**Motor drive for bead-chain blinds: product brief**

**Who and why**
- We supply a home-improvement chain that sells under its own label and reopens the price every year.
- Its customers want to motorise a chain-operated roller, Roman or Venetian blind without replacing it. They need a wall-mounted motor controller that pulls the existing chain.

**Volume and cost**
- 50,000 sets a year.
- Aim: €14 a set ex works, without adapter and remote, with room for yearly reductions.

**Performance**
- Blinds up to 10 kg and 3.5 m drop.
- 1.35 N m at the driven wheel; about 50 rpm unloaded.
- The blind stays put when power is off, and its end positions survive a power cut.
- A few lifts a day, indoors, in rooms up to 40 °C.

**Must work with**
- Bead chain with 4.5 mm beads at 12 mm or 6 mm pitch, and plain cord of 2.5 to 4.5 mm.
- Our 12.6 V, 15 W adapter with a 5.5 x 2.1 mm barrel plug.
- Wi-Fi, and our 433.92 MHz remote.

**Size and mass**
- Installed: at most 55 mm wide, 56 mm from wall to front, 195 mm tall.
- The complete set, without adapter and remote: at most 350 g.

**Installation and use**
- Fixes to the wall behind, or to the reveal at either side.
- Takes up at least 20 mm of chain slack after it is fixed, without tools.
- Holds the chain loop taut to the wall, as EN 13120 asks. Letting go must be deliberate, one-handed and need no more than 30 N.
- Up, stop and down keys on the front, each with an indicator.
- Holding stop must stop the motor even if the software has hung.

# The design

**What the chain asks for**

A 10 kg blind weighs 98 N. If its tube and sprocket have about the same radius, the chain must pull 98 N plus friction. The brief fixes 1.35 N m, so the wheel's radius decides the pull. With beads at 12 mm pitch, seven teeth give a radius of 13.8 mm and 98 N, which leaves nothing for friction. Six give 12 mm and 112 N, so I take six. One turn moves 72 mm of chain.

I let the motor reach 1.9 N m for a sticky start. That is 158 N in the coarse chain, and 214 N in a 2.5 mm cord, which lies only about 8.9 mm from the axis. Everything from wheel to wall has to carry it.

**Fitting a motor into 56 mm**

The obvious layout has the motor parallel to the wheel's shaft. A 385-size can is 37.8 mm long. Add the front wall (2), a pinion (5), the motor's pilot (2), a shaft tail for the encoder (9.4), the back wall (1.8) and the bracket (3), and I am at 61 mm. So the motor stands upright, and a worm turns the drive through the right angle.

Height decides where the gears go. Board, motor, gear case and wheel bay stacked one above another, with the release below, come to about 224 mm. With the gears in front of the wheel bay instead, the body is 162 mm tall.

The worm also holds the blind. A pure spur train would be more efficient but needs a brake, which the price does not favour. The worm has one start and a lead angle of 4.4°, so it locks from a friction of 0.072. With slicker grease I still expect the motor's own drag to hold the blind, but that needs a test.

**The gear train**

The motor idles at 12,500 rpm, so I need about 250 to 1. The worm drives 34 teeth, then come 13 to 38 and 13 to 33: 252 to 1, or 49.5 rpm. At a friction of 0.08 the worm is 47% efficient; with 86% for the rest, the train gives 40%. Rated torque then takes 1350 / (252 × 0.40) = 13.4 mN m from the motor. At 9 mN m an ampere over 0.22 A idle, that is 1.7 A. The bridge's limit of 2.35 A gives the 1.9 N m.

The last gear pair carries 1900 / 11.55 = 165 N on teeth 7 mm wide at module 0.7, which is about 100 MPa at the root. That rules out acetal. I use sintered, hardened steel: at this volume pressing makes teeth and bore in one stroke. The worm is turned from 42CrMo4 and its wheel hobbed from phosphor bronze, since they slide on each other.

At rated torque the worm pushes along its axis with about 25 N. The motor's sleeve bearings should not take that, so a 693ZZ ball bearing sits on the worm's far end, in a pocket of the gear case.

The output shaft is 6 mm C45 in two oil-filled bronze bushes 20.6 mm apart. A thin cord pulls 10.9 mm outside the rear one, so that bush sees 214 × (1 + 10.9/20.6) = 327 N. The output gear's push brings it to about 400 N, or 400 / (6 × 6) = 11 MPa.

Case and lid are PA6-GF30, about 18 g together. In zinc with the same walls they would add some 70 g and take the set past 350 g. Only the small motor plate is die-cast zinc, because the motor's screws must stay tight on it.

**Three wheels, no inserts**

Each set holds three wheels: coarse bead, fine bead and cord. Metal hubs would mean 150,000 inserts a year, and the price aim rules them out. A moulded D bore in PA6-GF30 has to do. The flat bears 3 × 1350 / (10.7 × 2.72²) = 51 MPa at rated torque and 72 MPa at the peak. Moist PA6-GF30 breaks at roughly 100 MPa in a short pull, but a half-raised blind loads the bore for days: its creep at 40 °C has to be worked out and tested. To give the flat its 10.7 mm I let the hub run 3.5 mm beyond the 8 mm wheel, into the gear case.

**Keeping the chain taut**

A sprung tensioner would have to resist up to 214 N and would load the blind all the time. Slotted screw holes need a tool. Instead the unit slides down on two bracket hooks, and a sprung pawl clicks into a rack. Twelve grooves and three pawl teeth at 2.5 mm pitch give 22.5 mm of travel with all three teeth engaged. The chain pulls up, against the steep flanks.

A button under the case draws the pawl with a wedge. With a friction of 0.2 on the pawl's teeth and sides, 112 N of chain pull and the spring resist with about 36 N. A 1 in 4 wedge with 0.15 on both faces turns that into about 20 N, plus 4 N from the button's spring. A 1 in 2 wedge would need about 34 N in all, over the limit. The price is a 7 mm stroke for 1.75 mm at the pawl.

Pressed with the blind's weight on the chain, though, the button lets 112 N pull the unit up and off its hooks, and the blind drops. The bracket needs a sprung stop at the top of the take-up that holds against the chain and opens only when it is slack; its strength against the jerk has to be worked out. The model that follows lacks this stop, and that holds up its release.

**Case and electronics**

Cover, housing, keys and bracket are moulded ABS, with walls around 2 mm and draft along the pull. The case splits 8 mm behind the face. One slide forms the housing's openings for plug, switch and button.

The bracket has a flange on either side, since a single one would miss one of the reveals. Two hollow flanges 7 mm thick would make it 2 × (21.4 + 7) = 56.8 mm wide, over the limit; plain ones of 3 mm make it 48.8. Fixed to a reveal, with 214 N in the farther strand of a thin cord, the lower screw pulls with 214 × (24.4 + 8.9) / 83 = 86 N, some 15 mm in front of the base. Over 33 mm of the 2.7 mm base that is about 32 MPa. ABS yields at about 40 MPa, but the corner is sharp and the pull lasts: it needs a fillet, and the lasting stress has to be worked out. Each countersunk screw hole faces an 8 mm hole in the other flange. It lets the driver through and, in the mould, the pin that forms the countersink.

The plug's axis is 6.5 mm above its board, which puts the board 16.1 mm behind the face. Tactile switches 12 mm tall then reach the keys, and clear pipes carry the light to smoked windows. The small slide switch is good for 0.5 A, so it only works a transistor's gate.

The adapter gives 1.2 A and the logic takes 0.1, so the controller holds the motor's current times the bridge's duty to 1.1 A. The bridge has 0.2 ohm and sheds 1.7² × 0.2 = 0.6 W; one of 0.45 ohm would shed 1.3 W in a closed case at 40 °C. Two Hall latches count the motor's turns, and the controller stores the count. Held down, the stop key also grounds the bridge's current reference, whatever the software does.

Six AWG 22 wires with 3 A plugs join main and sensor boards. The remote's antenna is clipped inside the front cover. No wire crosses a moving joint.

**Putting it together**

The worm gets its bearing, then goes on the motor, followed by plate, sensor board and magnet. Output shaft, motor and middle gears drop into the gear case from the front, and the greased train is closed by the lid. Windows, keys, board and gearmotor go into the front cover; the latch goes into the housing. Four screws close the case: two in the wheel bay, two under the rating label. To change a wheel, the user lifts the unit off its bracket and unsnaps the rear cover.

**Check against the brief**

- Size: met; 48.8 of 55 wide with the bracket's flanges, 50.3 of 56 from wall to key symbols, 173 of 195 tall with the button.
- Mass: met by estimate, about 307 g against 350. My own budget was 274 g, and the metal gears take most of the excess.
- 1.35 N m: met by calculation at a worm friction of 0.08. At 0.11 it takes 2.0 A, close to the limit. To be tested.
- 10 kg: open. With tube and sprocket of equal radius, 112 N leaves 14 N for the blind's own friction; to be tested. Which tube and sprocket must the 10 kg fit? Above about 1.15 times the sprocket's radius, a tube needs more than 1.35 N m even without friction.
- 50 rpm: 49.5 before gear drag; to be tested. At rated torque I expect only about 22 rpm, so a heavy 3.5 m blind takes over two minutes. That is the cost of a worm on a 15 W adapter.
- Holding, stored end positions, 40 °C duty: to be tested. I expect the bridge to reach about 100 °C.
- Chains and cord: one wheel for each; cord grip to be tested.
- Adapter, Wi-Fi and remote: the plug fits. The current budget takes all of the adapter's 1.2 A, so the controller's error has to be worked out and taken off its 1.1 A; radio range to be tested.
- Fixing: met to the wall behind, by two screws through the base. Either reveal has its holes, but stays open until the flange's corner is settled.
- Slack: met, 22.5 mm against 20.
- Release: missed with the blind's weight on the chain, since the button then lets the blind drop; the stop at the top of the take-up has to be worked out. The force is about 24 N at the coarse chain's rated pull, to be tested. A 2.5 mm cord pulls 1350 / 8.9 = 152 N at rated torque, which takes about 30 N and leaves no margin. A stall leaves 158 N in the chain, which would take about 31 N, and more with thin cord, so the controller then runs the wheel back two turns. With a 2.5 mm cord at 214 N, the worst case, that lets out 2 × 2π × 8.9 = 112 mm. To come down to 112 N, the cord must give back (214 - 112) / 214 = 48% of its stretch, so two turns are enough for a stretch of 112 / 0.48 = 233 mm, or 6.7% of 3.5 m; to be tested. If a power cut or the stop key ends the run-back early, the 30 N are missed. For this and for the thin cord at rated torque, a flatter wedge or a pawl with less friction has to be worked out. EN 13120: to be tested.
- Keys and indicators: met; stray light between the windows to be tested. Stop with hung software: provided for while the key is held, to be tested.
- Price: not costed; parts, moulds and assembly have to be, at 50,000 a year against €14 and the yearly reductions. Insert-free wheels, pressed gears, a brushed motor and no brake serve it.

design.py (build123d, millimetres) builds the pieces and their assembly, and ends with product, the parts list, where each made piece names the folder of its shop programs. Its other words: bodies: what moves as one, the first standing still; joins: how the copies of a body hold; joints: a tree, each at 0 in the pose drawn; after: joints that move first; holds_by: the pair that keeps a setting, or hand, or load; flexible: thin and springy; stops: copies that meet at the end of a range; couples: gears, screws, belts and cables; followers: pushed along until they touch; springs: their two ends; cables: drawn only; order: each copy with the way it comes from, and how far; show: about six seconds of the product at work; stands: false if it is held, hung or bolted down; mounted: what a wall, door or bench holds; comes_out: pulls right out; beside: lies by the product; prop: only held or worked on; bends: pressed aside as the other moves; in_place: wound, tied or threaded where it sits; carries: the load of its use; yearly: how many are made in a year; spec: the ratings, loads, sizes and flows of such a product; lead: screwed in along its way; aside: pushed off its place meanwhile; drives: what moves each axis; tools: tool points with their payload; unit: two parts of one bought reducer or screw. Part 1 of 3:

FILE: design.py
"""Bead-chain blind drive: a 12 V worm gearmotor in a moulded case that slides onto a wall bracket.

Sizes are in the body's frame: x across from the centre line, y back from the front face, z up from the underside.
"""
import math

from build123d import *


# Case
WIDTH, DEPTH, HEIGHT, CORNER = 42, 47, 162, 7.5
WALL, THIN_WALL, DRAFT, RIB_DRAFT = 2, 1.8, 0.75, 0.6
BEVEL, REAR_EDGE = 1.8, 1.2
SEAM, SEAM_GAP = 8, 0.4
COVER_RIM, HOUSING_RIM = SEAM - SEAM_GAP / 2, SEAM + SEAM_GAP / 2
LAP_END, LAP_WALL, LAP_PLAY = 10, 1.05, 0.1
COVER_WALL = 2 * LAP_WALL + LAP_PLAY - 0.05
BACK_INNER = DEPTH - THIN_WALL
SLIP = 0.15  # a side, between mouldings

# Keys and indicator windows
KEY_Z, KEY_PITCH, KEY_HEIGHT, KEY_TRAVEL = 52.3, 11.8, 8.7, 0.3
ARROW_KEY_WIDTH, ARROW_KEY_CORNER, STOP_KEY_WIDTH, KEY_CORNER, KEY_GAP = 8.9, 3, 10.2, 0.3, 0.25
KEY_XS = (-KEY_PITCH, 0, KEY_PITCH)
SYMBOL, SYMBOL_RISE = 5.4, 0.3
KEY_FLANGE, KEY_FLANGE_HEIGHT, KEY_COLLAR_END = 1, 10.5, 7
KEY_FLANGE_FRONT = WALL + 0.3  # clear of the cover, so that no key rests pressed
WINDOW_Z, WINDOW_LENGTH, WINDOW_HEIGHT = 60.5, 7.6, 2.6
STRIP_BAR, STRIP_HEIGHT, PIPE_TIP, PIPE_BAR, LED_ROOM = 1.5, 4.4, (5, 1.8), 1.4, 1.5
STRIP_BACK = WALL + STRIP_BAR

# Underside
SOCKET_X, SOCKET_Y, SOCKET_RECESS, SOCKET_RECESS_DEPTH, SOCKET_OPENING = 7.9, 9.6, 11, 1.1, 7.2
SWITCH_X, SWITCH_Y, SWITCH_OPENING, SWITCH_TRAVEL = -4.5, 14.1, (9.2, 4.3), 2
KNOB_WIDTH, KNOB_DEPTH, KNOB_BAR = 6, 3.5, 1.7
KNOB_FACE, KNOB_TOP, KNOB_GRIP = 0.8, 6.3, 0.04
BUTTON_WIDTH, BUTTON_TIP, BUTTON_FRONT, BUTTON_OUT, BUTTON_TRAVEL = 8.8, 5, 40.3, 11, 7
LIFT = BUTTON_OUT  # the underside above z = 0

# Wheel bay
AXLE = (0, HEIGHT - 17.4)
BAY_BOTTOM, BAY_FLOOR = HEIGHT - 53.7, 35
BAY_FRONT, BAY_UNDERSIDE = BAY_FLOOR - WALL, BAY_BOTTOM - THIN_WALL
BAY_SCREWS = [(side * 13.7, HEIGHT - 44.2) for side in (-1, 1)]
SLOT_XS, SLOT_WIDTH, SLOT_HEIGHT, SLOT_BOTTOM = (-13.6, 13.6), 9.8, 3.4, BAY_BOTTOM + 0.5
DIVIDER, CHAIN_GATE = 10, 10.5
GATE_XS = [side * (DIVIDER + CHAIN_GATE) / 2 for side in (-1, 1)]
GUIDE_RADIUS, GUIDE_WALL, GUIDE_ARM = 15.1, 1.4, 7
SLOT_TOP = SLOT_BOTTOM + SLOT_HEIGHT
LEG_XS, LEG_WIDTH, LEG_ROOT, LEG_TIP = (-14.6, 14.6), 6.4, SLOT_TOP - 0.15, BAY_FRONT - 2.8
BARB, BARB_CREST, NAIL_NOTCH = 0.8, BAY_FRONT - 0.9, (10, 1.5)
SKID_XS, SIDE_SKID_Z, SKID_WIDTH, SKID_HEIGHT, SKID_LAND, SKID_REACH, SKID_LEAD = (-8, 8), 122, 1.2, 3, 4, 6.5, 1.2

# Chain and wheels
BEAD, BEAD_PITCH, CORD, BEADS_A_STRAND = 4.5, 12, 1.2, 5
WHEEL_BACK, WHEEL_WIDTH, WHEEL_DIAMETER, WHEEL_TEETH = 44, 8, 29, 6
CHAIN_Y = WHEEL_BACK - WHEEL_WIDTH / 2
CHAIN_RADIUS = BEAD_PITCH / 2 / math.sin(math.pi / WHEEL_TEETH)
DRUM_RADIUS = CHAIN_RADIUS - BEAD / 2 - 0.05
TOOTH_WIDTH, CORD_GROOVE = 5.4, 1.7
WHEEL_HUB, WHEEL_POCKET, WHEEL_WEB, WHEEL_RIB = 8.4, 15, 2, 1.2
WHEEL_NOSE, WHEEL_LENGTH, WHEEL_PLAY = 10.4, 11.5, 0.04  # the hub runs on into the gear case
FINE_DIAMETER, FINE_DRUM, FINE_ROOT = 28.4, 18, 4.4
FINE_PITCH, FINE_GAP, FINE_PLATE, FINE_SEAT, FINE_FLARE = BEAD_PITCH / 2, 1.6, 1.6, 2.18, 18
FINE_PITCH_RADIUS = FINE_PITCH / 2 / math.sin(math.pi / 2 / WHEEL_TEETH)
FINE_ROW = (WHEEL_WIDTH - FINE_GAP) / 2
STAR_RIBS, STAR_TIP, STAR_POCKET, STAR_DRUM, STAR_FILLET = 7, 12.5, 12.6, 15.2, 2.5
STAR_POCKET_DEPTH = 1.5  # shallow, so that the prongs stand on a solid drum
VEE_ANGLES, VEE_ROOT, VEE_FLOOR, VEE_FILLET, VEE_Z = (35, 10), 7.5, 1.6, 1, 5.1  # flanks of prongs and flange, for cords of 2.5 to 4.5
SPARE_PLACES = [(x, -45, WHEEL_LENGTH) for x in (-17, 17)]

CHANNEL_FLOOR, RAIL_HALF, LIP_HALF, LEAD_LIP_HALF = 43, 14.5, 17.1, 16.2
LIPS = ((65, BAY_UNDERSIDE, LIP_HALF), (37, 60, LEAD_LIP_HALF), (9, 32, LEAD_LIP_HALF))  # bottom, top, half width
SKIRT_HALF = WIDTH / 2 - WALL
TAKE_UP = 10  # how much further the unit can go down
HOOK_TOP, HOOK_LENGTH, HOOK_PLAY = BAY_UNDERSIDE - TAKE_UP, 44, 0.2
BRACKET_FACE, BRACKET_BACK = DEPTH + 0.3, DEPTH + 3
BRACKET_LENGTH = 105
BRACKET_TOP = HOOK_TOP + 30
BRACKET_BOTTOM = BRACKET_TOP - BRACKET_LENGTH
TOE_FRONT, TOE_BACK = CHANNEL_FLOOR + HOOK_PLAY, BACK_INNER - HOOK_PLAY
TOE_TIP, WEB_INNER, WEB_OUTER = RAIL_HALF + 0.3, LIP_HALF + HOOK_PLAY, SKIRT_HALF - HOOK_PLAY
TOES, TOE_LENGTH = 3, 12  # each hook's toe is in three, so that the base ties the hook between the mould's windows
TOE_TOPS = [HOOK_TOP - k * (HOOK_LENGTH - TOE_LENGTH) / (TOES - 1) for k in range(TOES)]
TOE_LEAD, LIP_LEAD, RAIL_LEAD = (0.8, 2), (0.9, 4), (1.1, 3.5)  # lead-ins, across and along the slide
WALL_HOLE_ZS, WALL_HOLE = (BRACKET_TOP - 14, BRACKET_TOP - 89), 4
FLANGE_INNER, FLANGE_THICKNESS, FLANGE_FRONT = WIDTH / 2 + 0.4, 3, 24
FLANGE_OUTER = FLANGE_INNER + FLANGE_THICKNESS
FLANGE_HOLE_Y, FLANGE_ACCESS, FLANGE_STAGGER = 34, 8, 12

# Latch
PAWL_Z, PAWL_WIDTH, PAWL_HEIGHT, PAWL_FRONT, PAWL_TRAVEL, PAWL_PLAY = 56, 9, 8, 38.3, 1.75, 0.1
PAWL_BOTTOM, PAWL_TOP = PAWL_Z - PAWL_HEIGHT / 2, PAWL_Z + PAWL_HEIGHT / 2
PAWL_TEETH, RACK_PITCH, RACK_DEPTH, RACK_TEETH, RACK_FLANK = 3, 2.5, 1.2, 12, 8
FIRST_TOOTH = PAWL_Z - PAWL_TEETH * RACK_PITCH / 2
RAMP_START, RAMP_SLOPE = 43.5, PAWL_TRAVEL / BUTTON_TRAVEL
ROD_BACK, ROD_THICKNESS, ROD_GUIDE_Z, FORK_HALF, FORK_BOTTOM = BACK_INNER - 0.1, 3, 20.2, 7.5, 39
ROD_FRONT = ROD_BACK - ROD_THICKNESS
CAP_BACK, CAP_WALL, CAP_GUIDE, STOP_RIB = PAWL_FRONT - PAWL_TRAVEL - 0.3, 1.6, 1.4, 2.3
CAP_SCREWS = [(side * 10.6, 46) for side in (-1, 1)]
CAP_STOP = PAWL_BOTTOM - PAWL_PLAY - STOP_RIB
SPRING_SEAT, SPRING_OUTER, SPRING_WIRE, SPRING_COILS, SPRING_FREE = 45.8, 4.5, 0.5, 6, 12.5
SPRING_FITTED = SPRING_SEAT - CAP_BACK
RETURN_OUTER, RETURN_WIRE, RETURN_COILS, RETURN_FREE, RETURN_FITTED = 3.2, 0.35, 18, 25, 18  # the button's own spring
RETURN_Y, RETURN_FOOT, RETURN_SEAT_RIB = BACK_INNER - RETURN_OUTER / 2 - 0.1, 17, 1.4
RETURN_SEAT = RETURN_FOOT + RETURN_FITTED

# Thread-forming screws 2.6
SCREW, PILOT, CLEARANCE, BOSS = 2.6, 2.1, 2.9, 5.2
BOARD_SCREWS = [(side * 14.3, 44) for side in (-1, 1)]
CLOSING_SCREWS = [(side * 9.5, ROD_GUIDE_Z) for side in (-1, 1)]
MOUNT_SCREWS = [(side * 13.5, AXLE[1] + 10.7) for side in (-1, 1)]
PILOT_FLOOR, MOUNT_PILOT_FLOOR = WALL + 0.2, 1.5  # under the holes in the front cover's bosses
LID_SCREWS = [(-15.1, 139.5), (15.1, 139.5), (-15.6, 104.2), (15.4, 109.6)]
WELL_BORE, WELL_WALL, WELL_FOOT = 6.2, 1.2, 3.4
LABEL_SIZE, LABEL_CORNER, LABEL_THICKNESS = (26.6, 16), 1.5, 0.25
LABEL_Z = CLOSING_SCREWS[0][1]

# Gear train, 34 x 38 / 13 x 33 / 13 = 252 to 1; worm and all teeth run in NLGI 1 lithium grease
WORM_MODULE, FINE_MODULE, COARSE_MODULE, PRESSURE_ANGLE, BACKLASH, SHIFT = 0.5, 0.6, 0.7, 20, 0.07, 0.3
WORM_WHEEL_TEETH, FIRST_PINION_TEETH, CLUSTER_TEETH, LAST_PINION_TEETH, OUTPUT_TEETH = 34, 13, 38, 13, 33
WORM_PITCH_DIAMETER, WORM_LEAD = 6.5, math.pi * WORM_MODULE
MOTOR_X, MOTOR_Y, CLUSTER_X = 4.3, 23.2, -3.5
LAST_CENTRES = COARSE_MODULE * (LAST_PINION_TEETH + OUTPUT_TEETH) / 2
CLUSTER = (CLUSTER_X, AXLE[1] - math.sqrt(LAST_CENTRES**2 - CLUSTER_X**2))
MIDDLE_CENTRES = FINE_MODULE * (FIRST_PINION_TEETH + CLUSTER_TEETH) / 2
WORM_WHEEL_X = MOTOR_X - (WORM_PITCH_DIAMETER + WORM_MODULE * WORM_WHEEL_TEETH) / 2
WORM_WHEEL = (WORM_WHEEL_X, CLUSTER[1] - math.sqrt(MIDDLE_CENTRES**2 - (WORM_WHEEL_X - CLUSTER_X) ** 2))
CLUSTER_WIDTH, WORM_WHEEL_WIDTH, OUTPUT_WIDTH = 5.6, 4.6, 7
GEARS_FRONT, GEARS_BACK, END_PLAY = 10.8, MOTOR_Y + WORM_WHEEL_WIDTH / 2, 0.2
GEAR_LENGTH = GEARS_BACK - GEARS_FRONT
TO_CLUSTER = math.degrees(math.atan2(CLUSTER[1] - AXLE[1], CLUSTER_X))
TO_WORM_WHEEL = math.degrees(math.atan2(WORM_WHEEL[1] - CLUSTER[1], WORM_WHEEL_X - CLUSTER_X))
FIRST_PINION_TOOTH = TO_WORM_WHEEL + 180 + ((TO_WORM_WHEEL - TO_CLUSTER) * CLUSTER_TEETH - 180) / FIRST_PINION_TEETH
WORM_WHEEL_BORE, WORM_WHEEL_GRIP, WORM_WHEEL_CHAMFER = 6, 0.03, 0.3
WORM_WHEEL_LEAD = math.pi * WORM_WHEEL_TEETH * WORM_PITCH_DIAMETER
WORM_TIP, WORM_ROOT = WORM_PITCH_DIAMETER / 2 + WORM_MODULE, WORM_PITCH_DIAMETER / 2 - 1.25 * WORM_MODULE
WORM_GROOVE_FLOOR = WORM_LEAD / 2 - 2.5 * WORM_MODULE * math.tan(math.radians(PRESSURE_ANGLE))  # the backlash comes off the wheel
WORM_START, WORM_END, WORM_SHOULDER, WORM_NECK, WORM_CHAMFER = -5, 3.6, 5.3, 4.2, 0.6  # along the worm, from the mesh; the neck's diameter
WORM_BORE, WORM_BORE_DEPTH, WORM_MOUTH, KNURL = 2.38, 7.4, 3, 2.42  # a 3/32 reamer, on the motor's knurled shaft
WORM_DRILL, WORM_DRILL_LEAD = 2.2, 0.6
BEARING_BORE, BEARING, BEARING_WIDTH, BEARING_INNER_RING, BEARING_PLAY = 3, 8, 4, 4.6, 0.02  # 693ZZ; retaining compound fills the play
WORM_TOP = WORM_SHOULDER + BEARING_WIDTH
PIN, PIN_LENGTH, PIN_BACK, PIN_GRIP, GEAR_BORE = 3, 24, 31, 0.03, 3.08
SINTER_CHAMFER, SINTER_LAND = 0.25, 0.15  # each chamfer ends on a land, so that no punch has a feather edge

# Output shaft and bushes
SHAFT, SHAFT_PLAY, SHAFT_FLAT = 6, 0.06, 1.2
SEAT, SEAT_FLAT, SEAT_PLAY, COLLAR, COLLAR_WIDTH = 8, 3.2, 0.08, 9.6, 1  # the flat drives; retaining compound fills the play
BUSH, BUSH_LENGTH, BUSH_GRIP, BUSH_BOSS, BUSH_LIP = 10, 6, 0.08, 13.6, 1
NOSE_ROOM_FLOOR = WHEEL_BACK - WHEEL_LENGTH - 0.3
REAR_BUSH_BACK, FRONT_BUSH_BACK = NOSE_ROOM_FLOOR - BUSH_LIP, GEARS_FRONT - END_PLAY
REAR_BUSH_FRONT = REAR_BUSH_BACK - BUSH_LENGTH
COLLAR_BACK = REAR_BUSH_FRONT - END_PLAY
OUTPUT_BACK = COLLAR_BACK - COLLAR_WIDTH
JOURNAL, SHAFT_CHAMFER, SEAT_LEAD = SHAFT - SHAFT_PLAY, 0.4, (SEAT - 0.4, 0.5)
SHAFT_STEPS = [WHEEL_BACK - y for y in (COLLAR_BACK, OUTPUT_BACK, GEARS_FRONT, GEARS_FRONT - BUSH_LENGTH)]  # from the wheel's end

# Gear case
CASE_RIM, CASE_FLOOR, CASE_WALL = 10.3, 27.7, 1.6
CASE_BACK, LID_FRONT = CASE_FLOOR + THIN_WALL, CASE_RIM - THIN_WALL
GEAR_ROOMS, PINION_ROOM = ((AXLE, 12.8), (CLUSTER, 12.4), (WORM_WHEEL, 9.55)), 5.9
CASE_HALF, COLUMN, COLUMN_CORE = GEAR_ROOMS[2][1] + CASE_WALL - WORM_WHEEL_X, 5.8, 3.2
BAY_PILOT_END = 26.5
POCKET_PLAY, POCKET_LEDGE, POCKET_LOWER_WALL, POCKET_FRONT = 0.03, 0.8, 1.3, MOTOR_Y - 3.5  # the worm bearing's pocket
POCKET_BOTTOM, POCKET_TOP = WORM_WHEEL[1] + WORM_SHOULDER - POCKET_PLAY, WORM_WHEEL[1] + WORM_TOP + POCKET_PLAY
WORM_ROOM_TOP = POCKET_TOP + CASE_WALL

# Motor: 385 frame, pilot 10, two M2.5 on 16, shaft 2.3
WORM_LIFT, CAN, CAN_LENGTH = 13, 27.7, 37.8
MOTOR_FACE = WORM_WHEEL[1] - WORM_LIFT
MOTOR_PILOT, PILOT_HEIGHT, MOTOR_HOLE_XS, MOTOR_SCREW_SINK = 10, 2, (-8, 8), 0.3
MOTOR_SHAFT, SHAFT_OUT, SHAFT_TAIL, KNURL_SPAN = 2.3, 15, 9.4, (8.6, 14.4)
TAB_XS, TAB_SIZE, TAB_LENGTH = (-11, 11), (0.5, 2), 5.5
MOTOR_TAIL = MOTOR_FACE - CAN_LENGTH
ARMATURE, ARMATURE_SPAN = 18, (-26, -5)
SPIGOT_HALF, SPIGOT_HEIGHT, WING_LEFT, WING_RIGHT, WING_THICKNESS, PLATE_REAR = 10.7, 2, -16.5, 12.5, 1.6, 7
PLATE_TOP = MOTOR_FACE + SPIGOT_HEIGHT + WING_THICKNESS
CASE_BOTTOM, GROOVE_BOTTOM, GROOVE_TOP = MOTOR_FACE + 0.15, MOTOR_FACE + SPIGOT_HEIGHT - 0.18, PLATE_TOP + 0.18
PAD_Z, PAD_SIZE, PAD_CORNER, PAD_THICKNESS, PAD_GAP, PAD_RIB_PITCH = 84, (14, 20), 1, 6, 4.35, 5
FRONT_PAD_SEAT, REAR_PAD_SEAT = MOTOR_Y - CAN / 2 - PAD_GAP, MOTOR_Y + CAN / 2 + PAD_GAP

# Boards and their parts
SOCKET_SIZE, SOCKET_AXIS, SOCKET_FACE, SOCKET_SLOT = (9, 14.4, 11), 6.5, 2.4, (3, 1)  # DC-005, for a 5.5 x 2.1 plug
SOCKET_LEADS = (((0, 13.7), 0), ((0, 7.7), 0), ((4.7, 10.7), 90))  # each lug's place from the face, and its turn
BOARD_THICKNESS, BOARD_FRONT = 1.6, SOCKET_Y + SOCKET_AXIS
BOARD_BACK = BOARD_FRONT + BOARD_THICKNESS
WELL_FLOOR = BOARD_BACK + WELL_FOOT + WALL
BOARD_WIDTH, BOARD_BOTTOM, BOARD_TOP, BOARD_CORNER, BOARD_HOLE = 35, 3, 62.6, 4.5, 3
TACT_HEIGHT, TACT_BODY, PLUNGER, PLUNGER_FOOT = 12, 3.5, 3.5, 1.2
SWITCH_Z, SWITCH_LEAD_XS, SWITCH_TAB_XS, LEVER, LEVER_END = 8.8, (-2, 0, 2), (-4.1, 4.1), 1.5, 3.6
SWITCH_BODY = (8.6, 4.4, 2 * (BOARD_FRONT - SWITCH_Y))
SLIDER = (3.6, 2.4, 2.6)
LEAD_HOLE, TAB_HOLE, MOTOR_TAB_HOLE, WIRE_HOLE = 0.8, 1.5, 2.2, 0.7
WAYS, WAY_PITCH, HEADER_HEIGHT, HEADER_TAIL, PLUG_TOP = 6, 2, 8, 3.4, 10.6  # JST PA
WAY_XS = [(k - (WAYS - 1) / 2) * WAY_PITCH for k in range(WAYS)]
HEADER_LENGTH, HEADER_SIDES, HEADER_FLOOR = (WAYS - 1) * WAY_PITCH + 4, (-3.2, 2.1), 2.4
MAIN_HEADER, HARNESS_WIRE, HARNESS_Y = (13.5, 32), 1.3, 32.6
SOCKET_SLOTS = [((SOCKET_X + x, SOCKET_FACE + z), turn) for (x, z), turn in SOCKET_LEADS]
SWITCH_HOLES, SWITCH_TAB_HOLES = ([(SWITCH_X + x, SWITCH_Z) for x in xs] for xs in (SWITCH_LEAD_XS, SWITCH_TAB_XS))
MAIN_HEADER_HOLES = [(MAIN_HEADER[0], MAIN_HEADER[1] - x) for x in WAY_XS]
ANTENNA_X, ANTENNA_Y, ANTENNA_WIRE, ANTENNA_LOOP = -15.5, 3.6, 1, 9
ANTENNA_CLIPS = [(ANTENNA_X, 85), (ANTENNA_X, 115), (-ANTENNA_LOOP, 148), (ANTENNA_LOOP, 148), (ANTENNA_LOOP, 128)]
ANTENNA_HOLE = (ANTENNA_X, 61)
SENSOR_BOARD_XS, SENSOR_BOARD_YS, SENSOR_SHAFT_HOLE = (-20.8, 13.5), (-11, 4.3), 3.4  # from the motor's axis, y to the front
SENSOR_HEADER = (-18.3, -3.6)  # beside the can, so that its tails stand clear of the metal
SENSOR_HEADER_HOLES = [(SENSOR_HEADER[0], SENSOR_HEADER[1] + x) for x in WAY_XS]
SENSOR_BOARD_TOP = MOTOR_TAIL - PILOT_HEIGHT  # it sits on the motor's rear boss
SENSOR_BOARD_FACE = SENSOR_BOARD_TOP - BOARD_THICKNESS
MAGNET, MAGNET_THICKNESS, MAGNET_TOP = 9, 3, SENSOR_BOARD_FACE - 2.2

BACK = (0, 1, 0)


def depth(y):
    """The plane at depth y as seen from the front: a sketch's x is x, its y is z, and it extrudes to the front."""
    return Plane.XZ.offset(-y)


def span(x0, x1, z0, z1, radius=0, mode=Mode.ADD):
    """A rectangle between its edges, in the open sketch."""
    with Locations(((x0 + x1) / 2, (z0 + z1) / 2)):
        if radius:
            RectangleRounded(abs(x1 - x0), abs(z1 - z0), radius, mode=mode)
        else:
            Rectangle(abs(x1 - x0), abs(z1 - z0), mode=mode)


def outline(inset=0, mode=Mode.ADD):
    """The case's outline at the seam, in the open sketch."""
    span(inset - WIDTH / 2, WIDTH / 2 - inset, inset, HEIGHT - inset, CORNER - inset, mode)


def discs(y, places, diameter):
    """Circles at depth y: bosses, pins and holes."""
    with BuildSketch(depth(y)) as sketch:
        with Locations(*places):
            Circle(diameter / 2)
    return sketch.sketch


def key_shape(width, outer_corner, gap=0):
    """A key's outline; its left side has the outer corners."""
    with BuildSketch() as sketch:
        Rectangle(width + 2 * gap, KEY_HEIGHT + 2 * gap)
        left, right = sketch.vertices().group_by(Axis.X)
        fillet(left, outer_corner + gap)
        fillet(sketch.vertices().group_by(Axis.X)[-1], KEY_CORNER + gap)
    return sketch.sketch


def d_shape(diameter, flat):
    """A circle with a flat on its -y side."""
    with BuildSketch() as sketch:
        Circle(diameter / 2)
        span(-diameter, diameter, -diameter, -flat, mode=Mode.SUBTRACT)
    return sketch.sketch


def gear_shape(module, teeth, first_tooth, shift=0):
    """Involute teeth with rounded roots; first_tooth is the angle at which one of them points."""
    alpha = math.radians(PRESSURE_ANGLE)
    pitch = module * teeth / 2
    base, tip, root = pitch * math.cos(alpha), pitch + module * (1 + shift), pitch - module * (1.25 - shift)
    foot = root + 0.22 * module
    thickness = module * (math.pi / 2 + 2 * shift * math.tan(alpha)) - BACKLASH

    def flank(radius, side, tooth):
        roll = math.acos(min(base / radius, 1))
        half = thickness / 2 / pitch + math.tan(alpha) - alpha - math.tan(roll) + roll
        return Vector(radius, 0).rotate(Axis.Z, tooth + side * math.degrees(half))

    radii = [foot + (tip - foot) * k / 5 for k in range(6)]
    step, edges = 360 / teeth, []
    for tooth in (first_tooth + k * step for k in range(teeth)):
        rising, falling = ([flank(r, side, tooth) for r in radii] for side in (-1, 1))
        edges += [
            Edge.make_spline(rising),
            Edge.make_three_point_arc(rising[-1], Vector(tip, 0).rotate(Axis.Z, tooth), falling[-1]),
            Edge.make_spline(falling[::-1]),
            Edge.make_three_point_arc(falling[0], Vector(root, 0).rotate(Axis.Z, tooth + step / 2), flank(foot, -1, tooth + step)),
        ]
    return Face(Wire(edges))


# ---------------------------------------------------------------- Case


def socket_opening(below):
    """A round recess for the plug's body, and a square hole for its barrel."""
    with BuildPart() as opening:
        with BuildSketch(Plane.XY.offset(-below)):
            with Locations((SOCKET_X, SOCKET_Y)):
                Circle(SOCKET_RECESS / 2)
        extrude(amount=below + SOCKET_RECESS_DEPTH)
        with BuildSketch():
            with Locations((SOCKET_X, SOCKET_Y)):
                Rectangle(SOCKET_OPENING, SOCKET_OPENING)
        extrude(amount=WALL + 0.6)
    return opening.part


def make_front_cover():
    with BuildPart() as cover:
        with BuildSketch(depth(COVER_RIM)):
            outline()
        extrude(amount=COVER_RIM, taper=DRAFT)
        chamfer(cover.faces().sort_by(Axis.Y)[0].edges(), BEVEL)
        with BuildSketch(depth(COVER_RIM)):  # tongue of the lap joint
            outline(LAP_WALL + LAP_PLAY)
        extrude(amount=LAP_END - COVER_RIM, dir=BACK)
        with BuildSketch(depth(LAP_END)):
            outline(COVER_WALL)
        extrude(amount=LAP_END - WALL, taper=RIB_DRAFT, mode=Mode.SUBTRACT)
        fillet(cover.faces().filter_by(Plane.XZ).sort_by(Axis.Y)[1].edges(), 1)
        for places, top in ((BOARD_SCREWS + CLOSING_SCREWS, BOARD_FRONT), (MOUNT_SCREWS, LID_FRONT)):  # bosses
            extrude(discs(WALL, places, BOSS + 0.2), amount=top - WALL, dir=BACK, taper=RIB_DRAFT)
        with BuildSketch(depth(WALL)):  # ribs that tie the bosses to the sides
            for x, z in BOARD_SCREWS + MOUNT_SCREWS + CLOSING_SCREWS:
                span(x, math.copysign(WIDTH / 2 - WALL + 0.1, x), z - 0.6, z + 0.6)
        extrude(amount=3, dir=BACK)
        for places, top, floor in ((BOARD_SCREWS + CLOSING_SCREWS, BOARD_FRONT, PILOT_FLOOR), (MOUNT_SCREWS, LID_FRONT, MOUNT_PILOT_FLOOR)):
            extrude(discs(top, places, PILOT + 0.1), amount=top - floor, taper=RIB_DRAFT, mode=Mode.SUBTRACT)
            extrude(discs(top, places, CLEARANCE), amount=0.4, taper=44, mode=Mode.SUBTRACT)
        with BuildSketch(depth(WALL)):  # seat of the motor pad
            with Locations((MOTOR_X, PAD_Z)):
                with GridLocations(PAD_RIB_PITCH, 0, 3, 1):
                    Rectangle(1.2, PAD_SIZE[1])
        extrude(amount=FRONT_PAD_SEAT - WALL, dir=BACK)
        with BuildSketch(depth(WALL)):  # clips that pinch the antenna's insulation
            with Locations(*ANTENNA_CLIPS):
                with GridLocations(ANTENNA_WIRE + 0.8, 0, 2, 1):
                    Rectangle(1, 3)
        extrude(amount=3, dir=BACK)
        with BuildSketch(depth(0)):  # keys and indicator windows
            with Locations((0, KEY_Z)):
                add(key_shape(STOP_KEY_WIDTH, KEY_CORNER, KEY_GAP))
                with PolarLocations(KEY_PITCH, 2):
                    add(key_shape(ARROW_KEY_WIDTH, ARROW_KEY_CORNER, KEY_GAP), rotation=180)
            with Locations(*[(x, WINDOW_Z) for x in KEY_XS]):
                SlotOverall(WINDOW_LENGTH, WINDOW_HEIGHT)
        extrude(amount=WALL, dir=BACK, mode=Mode.SUBTRACT)
        add(socket_opening(1), mode=Mode.SUBTRACT)
    return cover.part


def housing_room():
    """What the housing's core forms: it steps forward under the wheel bay and under the two hook channels."""
    with BuildPart() as room:
        with BuildSketch(depth(HOUSING_RIM)):
            outline(WALL)
        extrude(amount=BACK_INNER - HOUSING_RIM, dir=BACK, taper=DRAFT)
        with BuildSketch(depth(BACK_INNER)):
            span(-WIDTH, WIDTH, BAY_UNDERSIDE, HEIGHT + WALL, 1)
        extrude(amount=BACK_INNER - BAY_FRONT, taper=DRAFT, mode=Mode.SUBTRACT)
        with BuildSketch(depth(BACK_INNER)):
            for side in (-1, 1):
                span(side * (RAIL_HALF - THIN_WALL), side * WIDTH, -WALL, BAY_BOTTOM + WALL, 1)
        extrude(amount=BACK_INNER - CHANNEL_FLOOR + THIN_WALL, taper=DRAFT, mode=Mode.SUBTRACT)
        with BuildSketch(depth(HOUSING_RIM)):  # rebate of the lap joint
            outline(LAP_WALL)
        extrude(amount=LAP_END - HOUSING_RIM, dir=BACK)
    return room.part


def lip_windows():
    """The core reaches through the channels' floors to form the undersides of the lips, each with a ramp at its lower end."""
    with BuildPart() as windows:
        with BuildSketch(depth(CHANNEL_FLOOR - THIN_WALL)):
            for bottom, top, half in LIPS:
                span(RAIL_HALF - 0.2, half + 0.2, bottom - 0.3, top + 0.1)
            mirror(about=Plane.YZ)
        extrude(amount=BACK_INNER + LIP_LEAD[0] - CHANNEL_FLOOR + THIN_WALL, dir=BACK, taper=DRAFT)
        with BuildSketch(Plane.YZ):
            for bottom, top, half in LIPS:
                Polygon((BACK_INNER + LIP_LEAD[0], bottom), (DEPTH, bottom), (DEPTH, top + 1), (BACK_INNER, top + 1), (BACK_INNER, bottom + LIP_LEAD[1]), align=None)
        extrude(amount=WIDTH / 2, both=True, mode=Mode.SUBTRACT)
    return windows.part


def well_bores():
    """The two deep wells of the closing screws."""
    with BuildPart() as bores:
        extrude(discs(DEPTH, CLOSING_SCREWS, WELL_BORE), amount=DEPTH - WELL_FLOOR, taper=RIB_DRAFT)
    return bores.part


def underside_openings(below):
    """Socket, switch and release button: one slide forms them from below."""
    with BuildPart() as openings:
        with BuildSketch(Plane.XY.offset(-below)):
            with Locations((SWITCH_X, SWITCH_Y)):
                RectangleRounded(*SWITCH_OPENING, 1)
            span(-BUTTON_WIDTH / 2 - 0.2, BUTTON_WIDTH / 2 + 0.2, BUTTON_FRONT - 0.2, BACK_INNER, 0.3)
        extrude(amount=below + WALL + 0.6)
        add(socket_opening(below))
    return openings.part


def make_housing():
    with BuildPart() as housing:
        with BuildSketch(depth(HOUSING_RIM)):
            outline()
        extrude(amount=DEPTH - HOUSING_RIM, dir=BACK, taper=DRAFT)
        fillet(housing.faces().sort_by(Axis.Y)[-1].edges(), REAR_EDGE)
        add(housing_room(), mode=Mode.SUBTRACT)
        with BuildSketch(depth(DEPTH)):  # wheel bay
            outline(WALL)
            span(-WIDTH, WIDTH, 0, BAY_BOTTOM, mode=Mode.SUBTRACT)
        extrude(amount=DEPTH - BAY_FLOOR, taper=DRAFT, mode=Mode.SUBTRACT)
        with BuildSketch(depth(DEPTH)):  # gates for the two strands, either side of the divider
            for x in GATE_XS:
                span(x - CHAIN_GATE / 2, x + CHAIN_GATE / 2, HEIGHT - CORNER, HEIGHT + WALL, 1)
        extrude(amount=DEPTH - WHEEL_BACK + WHEEL_WIDTH, taper=DRAFT, mode=Mode.SUBTRACT)
        with BuildSketch(depth(BAY_FLOOR)):  # pilot of the gear case, its screws, and slots for the cover's legs
            with Locations(AXLE):
                Circle(BUSH_BOSS / 2 + 0.1)
            with Locations(*BAY_SCREWS):
                Circle(CLEARANCE / 2)
            for x in SLOT_XS:
                span(x - SLOT_WIDTH / 2, x + SLOT_WIDTH / 2, SLOT_BOTTOM, SLOT_BOTTOM + SLOT_HEIGHT, 0.5)
        extrude(amount=WALL, mode=Mode.SUBTRACT)
        extrude(discs(BAY_FRONT, [AXLE], BUSH_BOSS + 1.1), amount=0.6, dir=BACK, taper=45, mode=Mode.SUBTRACT)
        with BuildSketch(depth(DEPTH)):  # hook channels either side of the rail, whose lower end tapers
            Polygon((RAIL_HALF - RAIL_LEAD[0], -WALL), (SKIRT_HALF, -WALL), (SKIRT_HALF, BAY_UNDERSIDE), (RAIL_HALF, BAY_UNDERSIDE),
                    (RAIL_HALF, RAIL_LEAD[1]), (RAIL_HALF - RAIL_LEAD[0], 0), align=None)
            mirror(about=Plane.YZ)
        extrude(amount=DEPTH - CHANNEL_FLOOR, taper=DRAFT, mode=Mode.SUBTRACT)
        with BuildSketch(depth(DEPTH)):  # lips that the bracket's hooks hold, each with a lead-in
            for bottom, top, half in LIPS:
                Polygon((0, bottom), (RAIL_HALF + 0.3, bottom), (half, bottom + 3), (half, top), (0, top), align=None)
            mirror(about=Plane.YZ)
        extrude(amount=THIN_WALL)
        add(lip_windows(), mode=Mode.SUBTRACT)
        extrude(discs(BACK_INNER, CLOSING_SCREWS, WELL_BORE + 2 * WELL_WALL), amount=BACK_INNER - WELL_FLOOR + WALL, taper=RIB_DRAFT)
        extrude(discs(WELL_FLOOR - WALL, CLOSING_SCREWS, BOSS + 0.2), amount=WELL_FOOT, taper=RIB_DRAFT)  # narrow feet, between the board's parts
        with BuildSketch(depth(BACK_INNER)):  # guides of the release rod, and the seat of its spring
            span(BUTTON_WIDTH / 2 + SLIP, CLOSING_SCREWS[1][0], ROD_GUIDE_Z - 0.6, ROD_GUIDE_Z + 0.6)
            mirror(about=Plane.YZ)
            span(-RETURN_OUTER / 2, RETURN_OUTER / 2, RETURN_SEAT, RETURN_SEAT + RETURN_SEAT_RIB)
        extrude(amount=ROD_THICKNESS)
        add(well_bores(), mode=Mode.SUBTRACT)
        extrude(discs(WELL_FLOOR, CLOSING_SCREWS, CLEARANCE + 0.1), amount=WELL_FLOOR - BOARD_BACK, taper=RIB_DRAFT, mode=Mode.SUBTRACT)
        with BuildSketch(depth(DEPTH)):  # recess of the rating label
            with Locations((0, LABEL_Z)):
                RectangleRounded(LABEL_SIZE[0] + 0.4, LABEL_SIZE[1] + 0.4, LABEL_CORNER + 0.2)
        extrude(amount=LABEL_THICKNESS, mode=Mode.SUBTRACT)
        with BuildSketch(depth(DEPTH)):  # window of the pawl
            with Locations((0, PAWL_Z)):
                Rectangle(PAWL_WIDTH + 2 * PAWL_PLAY, PAWL_HEIGHT + 2 * PAWL_PLAY)
        extrude(amount=THIN_WALL, mode=Mode.SUBTRACT)
        with BuildSketch(depth(BACK_INNER)):  # its lead-in
            with Locations((0, PAWL_Z)):
                Rectangle(PAWL_WIDTH + 2 * PAWL_PLAY + 0.8, PAWL_HEIGHT + 2 * PAWL_PLAY + 0.8)
        extrude(amount=0.45, dir=BACK, taper=45, mode=Mode.SUBTRACT)
        extrude(discs(BACK_INNER, CAP_SCREWS, BOSS + 0.2), amount=BACK_INNER - CAP_BACK, taper=RIB_DRAFT)
        extrude(discs(CAP_BACK, CAP_SCREWS, PILOT + 0.1), amount=BACK_INNER - CAP_BACK + 0.6, dir=BACK, taper=RIB_DRAFT, mode=Mode.SUBTRACT)
        extrude(discs(CAP_BACK, CAP_SCREWS, CLEARANCE), amount=0.4, dir=BACK, taper=44, mode=Mode.SUBTRACT)
        with BuildSketch(depth(BACK_INNER)):  # seat of the motor pad
            with Locations((MOTOR_X, PAD_Z)):
                with GridLocations(PAD_RIB_PITCH, 0, 3, 1):
                    Rectangle(1.4, PAD_SIZE[1])
        extrude(amount=BACK_INNER - REAR_PAD_SEAT, taper=RIB_DRAFT)
        add(underside_openings(1), mode=Mode.SUBTRACT)
    return housing.part


def snap_legs():
    """The wheel cover's legs. Their barbs catch at the slots' upper edges, so that they also hold the cover's top shut, and let go under a pull."""
    with BuildPart() as legs:
        with BuildSketch(Plane.YZ):
            Polygon((BACK_INNER, LEG_ROOT), (BAY_FRONT, SLOT_TOP), (BAY_FRONT - 0.5, SLOT_TOP + BARB), (BARB_CREST, SLOT_TOP + BARB),
                    (LEG_TIP, SLOT_TOP - 0.3), (LEG_TIP, LEG_ROOT - 1), (BACK_INNER, LEG_ROOT - 1.5), align=None)
        extrude(amount=WIDTH / 2, both=True)
        with BuildSketch(depth(BACK_INNER)):
            with Locations(*[(x, LEG_ROOT) for x in LEG_XS]):
                RectangleRounded(LEG_WIDTH, 10, 1)
        extrude(amount=BACK_INNER - LEG_TIP, taper=RIB_DRAFT, mode=Mode.INTERSECT)
    return legs.part


def barb_windows(y, under=0):
    """The mould reaches through the cover above each leg to form its barb."""
    with BuildSketch(depth(y)) as windows:
        for x in LEG_XS:
            span(x - LEG_WIDTH / 2, x + LEG_WIDTH / 2, LEG_ROOT - under, SLOT_TOP + BARB + 0.3)
    return windows.sketch


def skid():
    """A ramped rib that slides on a wall of the bay at z = 0, and centres the wheel cover before its barbs meet their slots."""
    with BuildPart() as rib:
        with BuildSketch(Plane.YZ):
            Polygon((DEPTH, 0), (DEPTH, SKID_HEIGHT), (BACK_INNER, SKID_HEIGHT), (BACK_INNER - SKID_REACH, SKID_HEIGHT - 0.5),
                    (BACK_INNER - SKID_REACH, SKID_LEAD), (BACK_INNER - SKID_LAND, 0.06), (BACK_INNER, 0), align=None)
        extrude(amount=SKID_WIDTH, both=True)
        with BuildSketch(depth(DEPTH)):
            Rectangle(SKID_WIDTH + 0.1, 3 * SKID_HEIGHT)
        extrude(amount=THIN_WALL + SKID_REACH, taper=RIB_DRAFT, mode=Mode.INTERSECT)
    return rib.part


def make_wheel_cover():
    with BuildPart() as cover:
        with BuildSketch(depth(DEPTH)):
            outline(WALL + SLIP)
            span(-WIDTH, WIDTH, 0, BAY_BOTTOM + SLIP, mode=Mode.SUBTRACT)
            for x in GATE_XS:  # tongues that close the gates behind the strands
                span(x - CHAIN_GATE / 2 + SLIP, x + CHAIN_GATE / 2 - SLIP, HEIGHT - CORNER, HEIGHT - 1.2, 0.5)
            with Locations((0, BAY_BOTTOM)):
                RectangleRounded(NAIL_NOTCH[0], 2 * NAIL_NOTCH[1], 1, mode=Mode.SUBTRACT)
        extrude(amount=THIN_WALL)
        extrude(barb_windows(DEPTH), amount=THIN_WALL, mode=Mode.SUBTRACT)
        with BuildSketch(depth(BACK_INNER)):  # guide wall that keeps the beads seated
            with Locations(AXLE):
                for radius, mode in ((GUIDE_RADIUS + GUIDE_WALL, Mode.ADD), (GUIDE_RADIUS, Mode.SUBTRACT)):
                    with Locations((0, radius)):
                        SlotCenterToCenter(2 * radius, 2 * radius, rotation=90, mode=mode)
            span(-WIDTH, WIDTH, AXLE[1] + GUIDE_ARM, 2 * HEIGHT, mode=Mode.SUBTRACT)
        extrude(amount=BACK_INNER - BAY_FLOOR, taper=RIB_DRAFT)
        with BuildSketch(depth(BACK_INNER)):  # ring that keeps the wheel on its shaft
            with Locations(AXLE):
                Circle(WHEEL_HUB / 2)
                Circle(SHAFT / 2 + 0.2, mode=Mode.SUBTRACT)
        extrude(amount=BACK_INNER - WHEEL_BACK - 0.6)
        add(snap_legs())
        with Locations(*[(x, 0, BAY_BOTTOM + 0.05) for x in SKID_XS]):  # the legs brace against these two
            add(skid())
        with Locations(*[Location((side * (SKIRT_HALF - SLIP), 0, SIDE_SKID_Z), (0, -90 * side, 0)) for side in (-1, 1)]):
            add(skid())
    return cover.part


def key_blank(width, outer_corner):
    """A key with its face at z = 0, a flange behind the cover and a loose socket that rests on the switch's plunger."""
    plunger_top, socket = BOARD_FRONT - TACT_HEIGHT, PLUNGER / 2 + SLIP
    with BuildPart() as key:
        extrude(key_shape(width, outer_corner), amount=-KEY_FLANGE_FRONT)
        chamfer(key.faces().sort_by(Axis.Z)[-1].edges(), 0.15)
        with BuildSketch(Plane.XY.offset(-KEY_FLANGE_FRONT)):
            RectangleRounded(width + 0.8, KEY_FLANGE_HEIGHT, 1)
        extrude(amount=-KEY_FLANGE)
        with BuildSketch(Plane.XY.offset(-KEY_FLANGE_FRONT - KEY_FLANGE)):
            Circle(socket + 1.3)
        extrude(amount=KEY_FLANGE_FRONT + KEY_FLANGE - KEY_COLLAR_END, taper=RIB_DRAFT)
        with BuildSketch(Plane.XZ):
            Polygon((0, -1.4), (1.2, -1.4), (1.2, -plunger_top), (socket, -plunger_top), (socket, 0.8 - KEY_COLLAR_END),
                    (socket + 0.6, -KEY_COLLAR_END), (0, -KEY_COLLAR_END), align=None)
        revolve(axis=Axis.Z, mode=Mode.SUBTRACT)
    return key.part


def make_arrow_key():
    """The up key; turned half round it is the down key."""
    with BuildPart() as key:
        add(key_blank(ARROW_KEY_WIDTH, ARROW_KEY_CORNER))
        with BuildSketch():
            Polygon((-SYMBOL / 2, -SYMBOL / 2), (SYMBOL / 2, -SYMBOL / 2), (0, SYMBOL / 2), align=None)
        extrude(amount=SYMBOL_RISE, taper=30)
    return key.part


def make_stop_key():
    with BuildPart() as key:
        add(key_blank(STOP_KEY_WIDTH, KEY_CORNER))
        with BuildSketch():
            Rectangle(SYMBOL, SYMBOL)
        extrude(amount=SYMBOL_RISE, taper=30)
    return key.part


def make_window_strip():
    """Three smoked windows on a bar, which is pocketed behind each for the tip of a light pipe."""
    with BuildPart() as strip:
        with BuildSketch():
            with GridLocations(KEY_PITCH, 0, len(KEY_XS), 1):
                SlotOverall(WINDOW_LENGTH + 0.06, WINDOW_HEIGHT + 0.06)
        extrude(amount=-WALL)
        chamfer(strip.faces().group_by(Axis.Z)[-1].edges(), 0.15)
        with BuildSketch(Plane.XY.offset(-WALL)):
            RectangleRounded(2 * KEY_PITCH + WINDOW_LENGTH + 2, STRIP_HEIGHT, 1)
        extrude(amount=-STRIP_BAR)
        with BuildSketch(Plane.XY.offset(-STRIP_BACK)):
            with GridLocations(KEY_PITCH, 0, len(KEY_XS), 1):
                SlotOverall(PIPE_TIP[0] + 0.2, PIPE_TIP[1] + 0.2)
        extrude(amount=STRIP_BAR, taper=3, mode=Mode.SUBTRACT)
    return strip.part


def make_light_pipe():
    """Three clear pipes on a bar, from the LEDs to the windows; the front face is at z = 0."""
    bar_back = STRIP_BACK + PIPE_BAR
    with BuildPart() as pipe:
        with BuildSketch(Plane.XY.offset(-STRIP_BACK)):
            RectangleRounded(2 * KEY_PITCH + WINDOW_LENGTH, STRIP_HEIGHT, 1)
        extrude(amount=-PIPE_BAR)
        with BuildSketch(Plane.XY.offset(-STRIP_BACK)):  # tips
            with GridLocations(KEY_PITCH, 0, len(KEY_XS), 1):
                SlotOverall(*PIPE_TIP)
        extrude(amount=STRIP_BAR - 0.1, taper=6)
        with BuildSketch(Plane.XY.offset(-bar_back)):
            with GridLocations(KEY_PITCH, 0, len(KEY_XS), 1):
                SlotOverall(PIPE_TIP[0], PIPE_TIP[1] + 0.4)
        extrude(amount=bar_back - BOARD_FRONT + LED_ROOM, taper=1)
        with BuildSketch(Plane.XY.offset(-bar_back)):  # legs: the board backs pipes and windows against a push
            with GridLocations(KEY_PITCH, 0, 2, 1):
                Circle(WINDOW_HEIGHT / 2)
        extrude(amount=bar_back - BOARD_FRONT + SLIP, taper=1)
    return pipe.part


def make_switch_knob():
    """A cap that is pushed onto the switch's lever from outside, once the case is closed."""
    with BuildPart() as knob:
        with BuildSketch(Plane.XY.offset(KNOB_TOP)):
            RectangleRounded(KNOB_WIDTH, KNOB_DEPTH, 0.9)
        extrude(amount=KNOB_FACE - KNOB_TOP, taper=RIB_DRAFT)
        with BuildSketch(Plane.XY.offset(KNOB_FACE)):
            RectangleRounded(KNOB_WIDTH - 0.4, KNOB_BAR, 0.4)
        extrude(amount=-1.6, taper=3)
        with BuildSketch(Plane.XY.offset(KNOB_TOP)):  # socket
            Rectangle(LEVER - KNOB_GRIP, LEVER - KNOB_GRIP)
        extrude(amount=LEVER_END - KNOB_TOP, mode=Mode.SUBTRACT)
        with BuildSketch(Plane.XY.offset(KNOB_TOP)):  # its lead-in
            Rectangle(LEVER + 0.8, LEVER + 0.8)
        extrude(amount=-0.5, taper=45, mode=Mode.SUBTRACT)
    return knob.part


def make_rating_label():
    """It covers the two closing screws."""
    with BuildPart() as label:
        with BuildSketch():
            RectangleRounded(*LABEL_SIZE, LABEL_CORNER)
        extrude(amount=LABEL_THICKNESS)
    return label.part


# ---------------------------------------------------------------- Bracket and latch


def ratchet_teeth(first, count, face, gap=0):
    """Saw teeth in the y-z plane: a ramp below and a steep flank above, which takes the chain's pull and leans back less than it grips."""
    crest = RACK_PITCH - RACK_DEPTH * math.tan(math.radians(RACK_FLANK))
    with BuildSketch(Plane.YZ) as teeth:
        with Locations(*[(face, first + k * RACK_PITCH) for k in range(count)]):
            Polygon((0, 0.45 - gap), (RACK_DEPTH, crest - 0.4 - gap), (RACK_DEPTH, crest + gap / 3), (0, RACK_PITCH + gap / 3), align=None)
    return teeth.sketch


def hook_windows():
    """The mould reaches through the bracket's base to form the backs of the toes, with a ramp at each end."""
    lead, length = TOE_LEAD
    with BuildPart() as windows:
        with BuildSketch(depth(TOE_BACK - lead)):
            for top in TOE_TOPS:
                span(TOE_TIP - 0.2, WEB_INNER, top - TOE_LENGTH - 0.1, top + 0.1)
            mirror(about=Plane.YZ)
        extrude(amount=BRACKET_BACK - TOE_BACK + lead, dir=BACK, taper=-RIB_DRAFT)
        with BuildSketch(Plane.YZ):
            with Locations(*[(TOE_BACK, top) for top in TOE_TOPS]):
                Polygon((-lead, 0), (-lead, -TOE_LENGTH), (0, length - TOE_LENGTH), (0, -length), align=None)
        extrude(amount=WIDTH / 2, both=True, mode=Mode.SUBTRACT)
    return windows.part


def hooks():
    """A web and its toes on either side, with lead-ins at their ends."""
    (lead, length), reach = TOE_LEAD, WEB_INNER + 0.5 - TOE_TIP
    with BuildPart() as pair:
        with BuildSketch(depth(BRACKET_FACE)):
            Polygon((WEB_INNER, HOOK_TOP), (WEB_INNER, HOOK_TOP - HOOK_LENGTH), (WEB_OUTER, HOOK_TOP - HOOK_LENGTH),
                    (WEB_OUTER, HOOK_TOP - length), (WEB_OUTER - lead, HOOK_TOP), align=None)
        extrude(amount=BRACKET_FACE - TOE_FRONT, taper=DRAFT)
        with BuildSketch(depth(BRACKET_FACE)):
            with Locations(*[(TOE_TIP, top) for top in TOE_TOPS]):
                Polygon((lead, 0), (0, -length), (0, length - TOE_LENGTH), (lead, -TOE_LENGTH), (reach, -TOE_LENGTH), (reach, 0), align=None)
        extrude(amount=BRACKET_FACE - TOE_FRONT, taper=DRAFT)
        for top in TOE_TOPS:
            with BuildSketch(Plane.YZ):
                Polygon((TOE_FRONT, top), (TOE_FRONT, top - length), (TOE_FRONT + lead / 2, top), align=None)
            extrude(amount=WEB_OUTER if top == HOOK_TOP else WEB_INNER, mode=Mode.SUBTRACT)
        mirror(about=Plane.YZ)
    return pair.part


def make_wall_bracket():
    with BuildPart() as bracket:
        with BuildSketch(depth(BRACKET_BACK)):
            span(-FLANGE_OUTER, FLANGE_OUTER, BRACKET_BOTTOM, BRACKET_TOP, 1)
        extrude(amount=BRACKET_BACK - BRACKET_FACE)
        with BuildSketch(depth(BRACKET_FACE)):  # a flange for either reveal
            span(FLANGE_INNER, FLANGE_OUTER, BRACKET_BOTTOM, BRACKET_TOP, 1)
            mirror(about=Plane.YZ)
        extrude(amount=BRACKET_FACE - FLANGE_FRONT, taper=RIB_DRAFT)
        for side in (-1, 1):  # each flange's screw holes, and the driver's holes in the flange opposite
            zs = [z + side * FLANGE_STAGGER / 2 for z in WALL_HOLE_ZS]
            with Locations(*[Location((side * (FLANGE_INNER + 0.2), FLANGE_HOLE_Y, z), (0, -90 * side, 0)) for z in zs]):
                CounterSinkHole(WALL_HOLE / 2, 3.6, FLANGE_THICKNESS, 90)
            with Locations(*[Location((-side * FLANGE_OUTER, FLANGE_HOLE_Y, z), (0, 90, 0)) for z in zs]):
                Cylinder(FLANGE_ACCESS / 2, 3 * FLANGE_THICKNESS, mode=Mode.SUBTRACT)
        add(hooks())
        add(hook_windows(), mode=Mode.SUBTRACT)
        rack = ratchet_teeth(FIRST_TOOTH - TAKE_UP, RACK_TEETH, BRACKET_FACE, 0.15)
        extrude(rack, amount=PAWL_WIDTH / 2 + 0.5, both=True, mode=Mode.SUBTRACT)
        with Locations(depth(BRACKET_FACE)):
            with Locations(*[(0, z) for z in WALL_HOLE_ZS]):
                CounterSinkHole(WALL_HOLE / 2, 3.6, BRACKET_BACK - BRACKET_FACE, 90)
    return bracket.part

def ramp_z(y):
    """Where the wedge between release button and pawl lies at depth y."""
    return PAWL_BOTTOM + (y - RAMP_START) / RAMP_SLOPE


def make_pawl():
    """A sprung bolt whose teeth stand in the bracket's rack; the button's fork lifts it by its two wings."""
    face = BRACKET_FACE - 0.1
    with BuildPart() as pawl:
        with BuildSketch(Plane.YZ):  # wings
            Polygon((PAWL_FRONT, PAWL_BOTTOM), (RAMP_START, PAWL_BOTTOM), (BACK_INNER, ramp_z(BACK_INNER)), (BACK_INNER, PAWL_TOP), (PAWL_FRONT, PAWL_TOP), align=None)
        extrude(amount=FORK_HALF, both=True)
        with BuildSketch(depth(PAWL_FRONT)):
            span(-PAWL_WIDTH / 2, PAWL_WIDTH / 2, PAWL_BOTTOM - 1, PAWL_TOP + 1, 0.5)
        extrude(amount=face - PAWL_FRONT, dir=BACK, taper=RIB_DRAFT)
        with BuildSketch(depth(PAWL_FRONT)):
            span(-FORK_HALF, FORK_HALF, PAWL_BOTTOM, PAWL_TOP, 0.5)
        extrude(amount=face - PAWL_FRONT, dir=BACK, taper=RIB_DRAFT, mode=Mode.INTERSECT)
        extrude(ratchet_teeth(FIRST_TOOTH, PAWL_TEETH, face), amount=PAWL_WIDTH / 2 - 0.2, both=True)
        extrude(discs(PAWL_FRONT, [(0, PAWL_Z)], SPRING_OUTER + 0.6), amount=SPRING_SEAT - PAWL_FRONT, dir=BACK, taper=1, mode=Mode.SUBTRACT)
        with BuildSketch(depth(PAWL_FRONT)):  # cores in the wings
            with Locations((0, PAWL_Z)):
                with GridLocations(PAWL_WIDTH + 1, 0, 2, 1):
                    RectangleRounded(2, PAWL_HEIGHT - 3, 0.5)
        extrude(amount=RAMP_START - 1 - PAWL_FRONT, dir=BACK, taper=1, mode=Mode.SUBTRACT)
    return pawl.part


def button_pocket():
    with BuildPart() as pocket:
        with BuildSketch(depth(ROD_BACK)):
            span(1.3 - BUTTON_TIP / 2, BUTTON_TIP / 2 - 1.3, 1.5 - BUTTON_OUT, 4.5, 0.4)
        extrude(amount=ROD_BACK - BUTTON_FRONT - THIN_WALL, taper=2)
    return pocket.part


def make_release_button():
    """The projection under the case, with a rod and a forked 1 in 4 wedge inside."""
    tip = ROD_BACK - 0.8
    with BuildPart() as button:
        with BuildSketch(depth(ROD_BACK)):  # rod, fork and the window of the spring
            span(-BUTTON_WIDTH / 2, BUTTON_WIDTH / 2, 0, FORK_BOTTOM)
            span(-FORK_HALF, FORK_HALF, FORK_BOTTOM, ramp_z(tip) - 0.1, 0.5)
            span(-PAWL_WIDTH / 2 - 0.3, PAWL_WIDTH / 2 + 0.3, CAP_STOP - BUTTON_TRAVEL, PAWL_TOP, mode=Mode.SUBTRACT)
            span(-RETURN_OUTER / 2 - 0.2, RETURN_OUTER / 2 + 0.2, RETURN_FOOT, RETURN_SEAT + RETURN_SEAT_RIB + 0.6, mode=Mode.SUBTRACT)
        extrude(amount=ROD_THICKNESS)
        with BuildSketch(Plane.YZ):  # wedge
            Polygon((ROD_FRONT, ramp_z(ROD_FRONT) - 0.1), (ROD_BACK, ramp_z(ROD_BACK) - 0.1), (ROD_FRONT, PAWL_TOP), align=None)
        extrude(amount=FORK_HALF, both=True, mode=Mode.SUBTRACT)
        with BuildSketch(depth(ROD_BACK)):
            span(-BUTTON_WIDTH / 2, BUTTON_WIDTH / 2, -0.3, 6, 0.5)
            span(-BUTTON_TIP / 2, BUTTON_TIP / 2, -BUTTON_OUT, 3, 0.5)
        extrude(amount=ROD_BACK - BUTTON_FRONT, taper=DRAFT)
        with BuildSketch(depth(BUTTON_FRONT)):  # lug that stops on the case's underside
            span(-3, 3, WALL + 0.45, WALL + 2.45)
        extrude(amount=1.2)
        add(button_pocket(), mode=Mode.SUBTRACT)
    return button.part


def make_latch_cap():
    """It guides the pawl and seats its spring; the keel on its tail keeps the rod and the rod's spring on the back wall."""
    keel_top = CAP_STOP - BUTTON_TRAVEL
    with BuildPart() as cap:
        with BuildSketch(depth(CAP_BACK)):
            span(-6, 6, CAP_SCREWS[0][1], PAWL_TOP + PAWL_PLAY + CAP_GUIDE + 0.2, 1)
            span(-2.5, 2.5, RETURN_FOOT, CAP_SCREWS[0][1], 1)
            with Locations((0, CAP_SCREWS[0][1])):
                SlotCenterToCenter(2 * CAP_SCREWS[1][0], 7)
            with Locations(*CAP_SCREWS):
                Circle(CLEARANCE / 2, mode=Mode.SUBTRACT)
        extrude(amount=CAP_WALL)
        with BuildSketch(depth(CAP_BACK)):  # guides of the pawl; the lower one is the button's stop
            span(-PAWL_WIDTH / 2, PAWL_WIDTH / 2, PAWL_TOP + PAWL_PLAY, PAWL_TOP + PAWL_PLAY + CAP_GUIDE, 0.3)
            span(-PAWL_WIDTH / 2, PAWL_WIDTH / 2, CAP_STOP, CAP_STOP + STOP_RIB, 0.3)
        extrude(amount=ROD_BACK - CAP_BACK, dir=BACK, taper=RIB_DRAFT)
        with BuildSketch(depth(CAP_BACK)):  # keel, and a cross rib over the fork
            span(-CAP_GUIDE / 2, CAP_GUIDE / 2, RETURN_FOOT + 1, keel_top + 1)
            span(-6, 6, keel_top + 0.5, keel_top + 0.5 + CAP_GUIDE, 0.3)
        extrude(amount=RETURN_Y - RETURN_OUTER / 2 - 0.1 - CAP_BACK, dir=BACK, taper=RIB_DRAFT)
        extrude(discs(CAP_BACK, [(0, PAWL_Z)], SPRING_OUTER - 2 * SPRING_WIRE - 0.3), amount=2.5, dir=BACK, taper=8)
    return cap.part


def coil_spring(outer, wire, length):
    with BuildPart() as spring:
        with BuildSketch():
            Circle(outer / 2)
            Circle(outer / 2 - wire, mode=Mode.SUBTRACT)
        extrude(amount=length)
    return spring.part


def make_latch_spring():
    return coil_spring(SPRING_OUTER, SPRING_WIRE, SPRING_FITTED)


def make_button_spring():
    return coil_spring(RETURN_OUTER, RETURN_WIRE, RETURN_FITTED)


# ---------------------------------------------------------------- Chain wheels: back face at z = 0


def wheel_nose():
    """The hub's front end, which lengthens the flat that carries the torque."""
    with BuildPart() as nose:
        with BuildSketch(Plane.XZ):
            Polygon((0, WHEEL_WIDTH), (WHEEL_NOSE / 2, WHEEL_WIDTH), (WHEEL_NOSE / 2 - 0.05, WHEEL_LENGTH - 0.4), (WHEEL_NOSE / 2 - 0.45, WHEEL_LENGTH),
                    (0, WHEEL_LENGTH), align=None)
        revolve(axis=Axis.Z)
    return nose.part


def wheel_hollows(pocket, first_rib=None, floor=WHEEL_WIDTH - WHEEL_WEB):
    """The D bore with its lead-in, and the ring pocket round the conical hub, crossed by four ribs."""
    with BuildPart() as hollows:
        with BuildSketch(Plane.XZ):
            Polygon((WHEEL_HUB / 2, 0), (pocket / 2, 0), (pocket / 2 - 0.1, floor), (WHEEL_NOSE / 2, floor), align=None)
        revolve(axis=Axis.Z)
        if first_rib is not None:
            for angle in (first_rib, first_rib + 90):
                with BuildSketch(Plane.XY.offset(floor)):
                    Rectangle(2 * pocket, WHEEL_RIB + 0.1, rotation=angle)
                extrude(amount=-floor, taper=RIB_DRAFT, mode=Mode.SUBTRACT)
        extrude(d_shape(SHAFT + WHEEL_PLAY, SHAFT_FLAT + WHEEL_PLAY), amount=WHEEL_LENGTH)
        extrude(Plane.XY.offset(WHEEL_LENGTH) * d_shape(SHAFT + 0.74, SHAFT_FLAT + 0.39), amount=-0.4, taper=45)
    return hollows.part
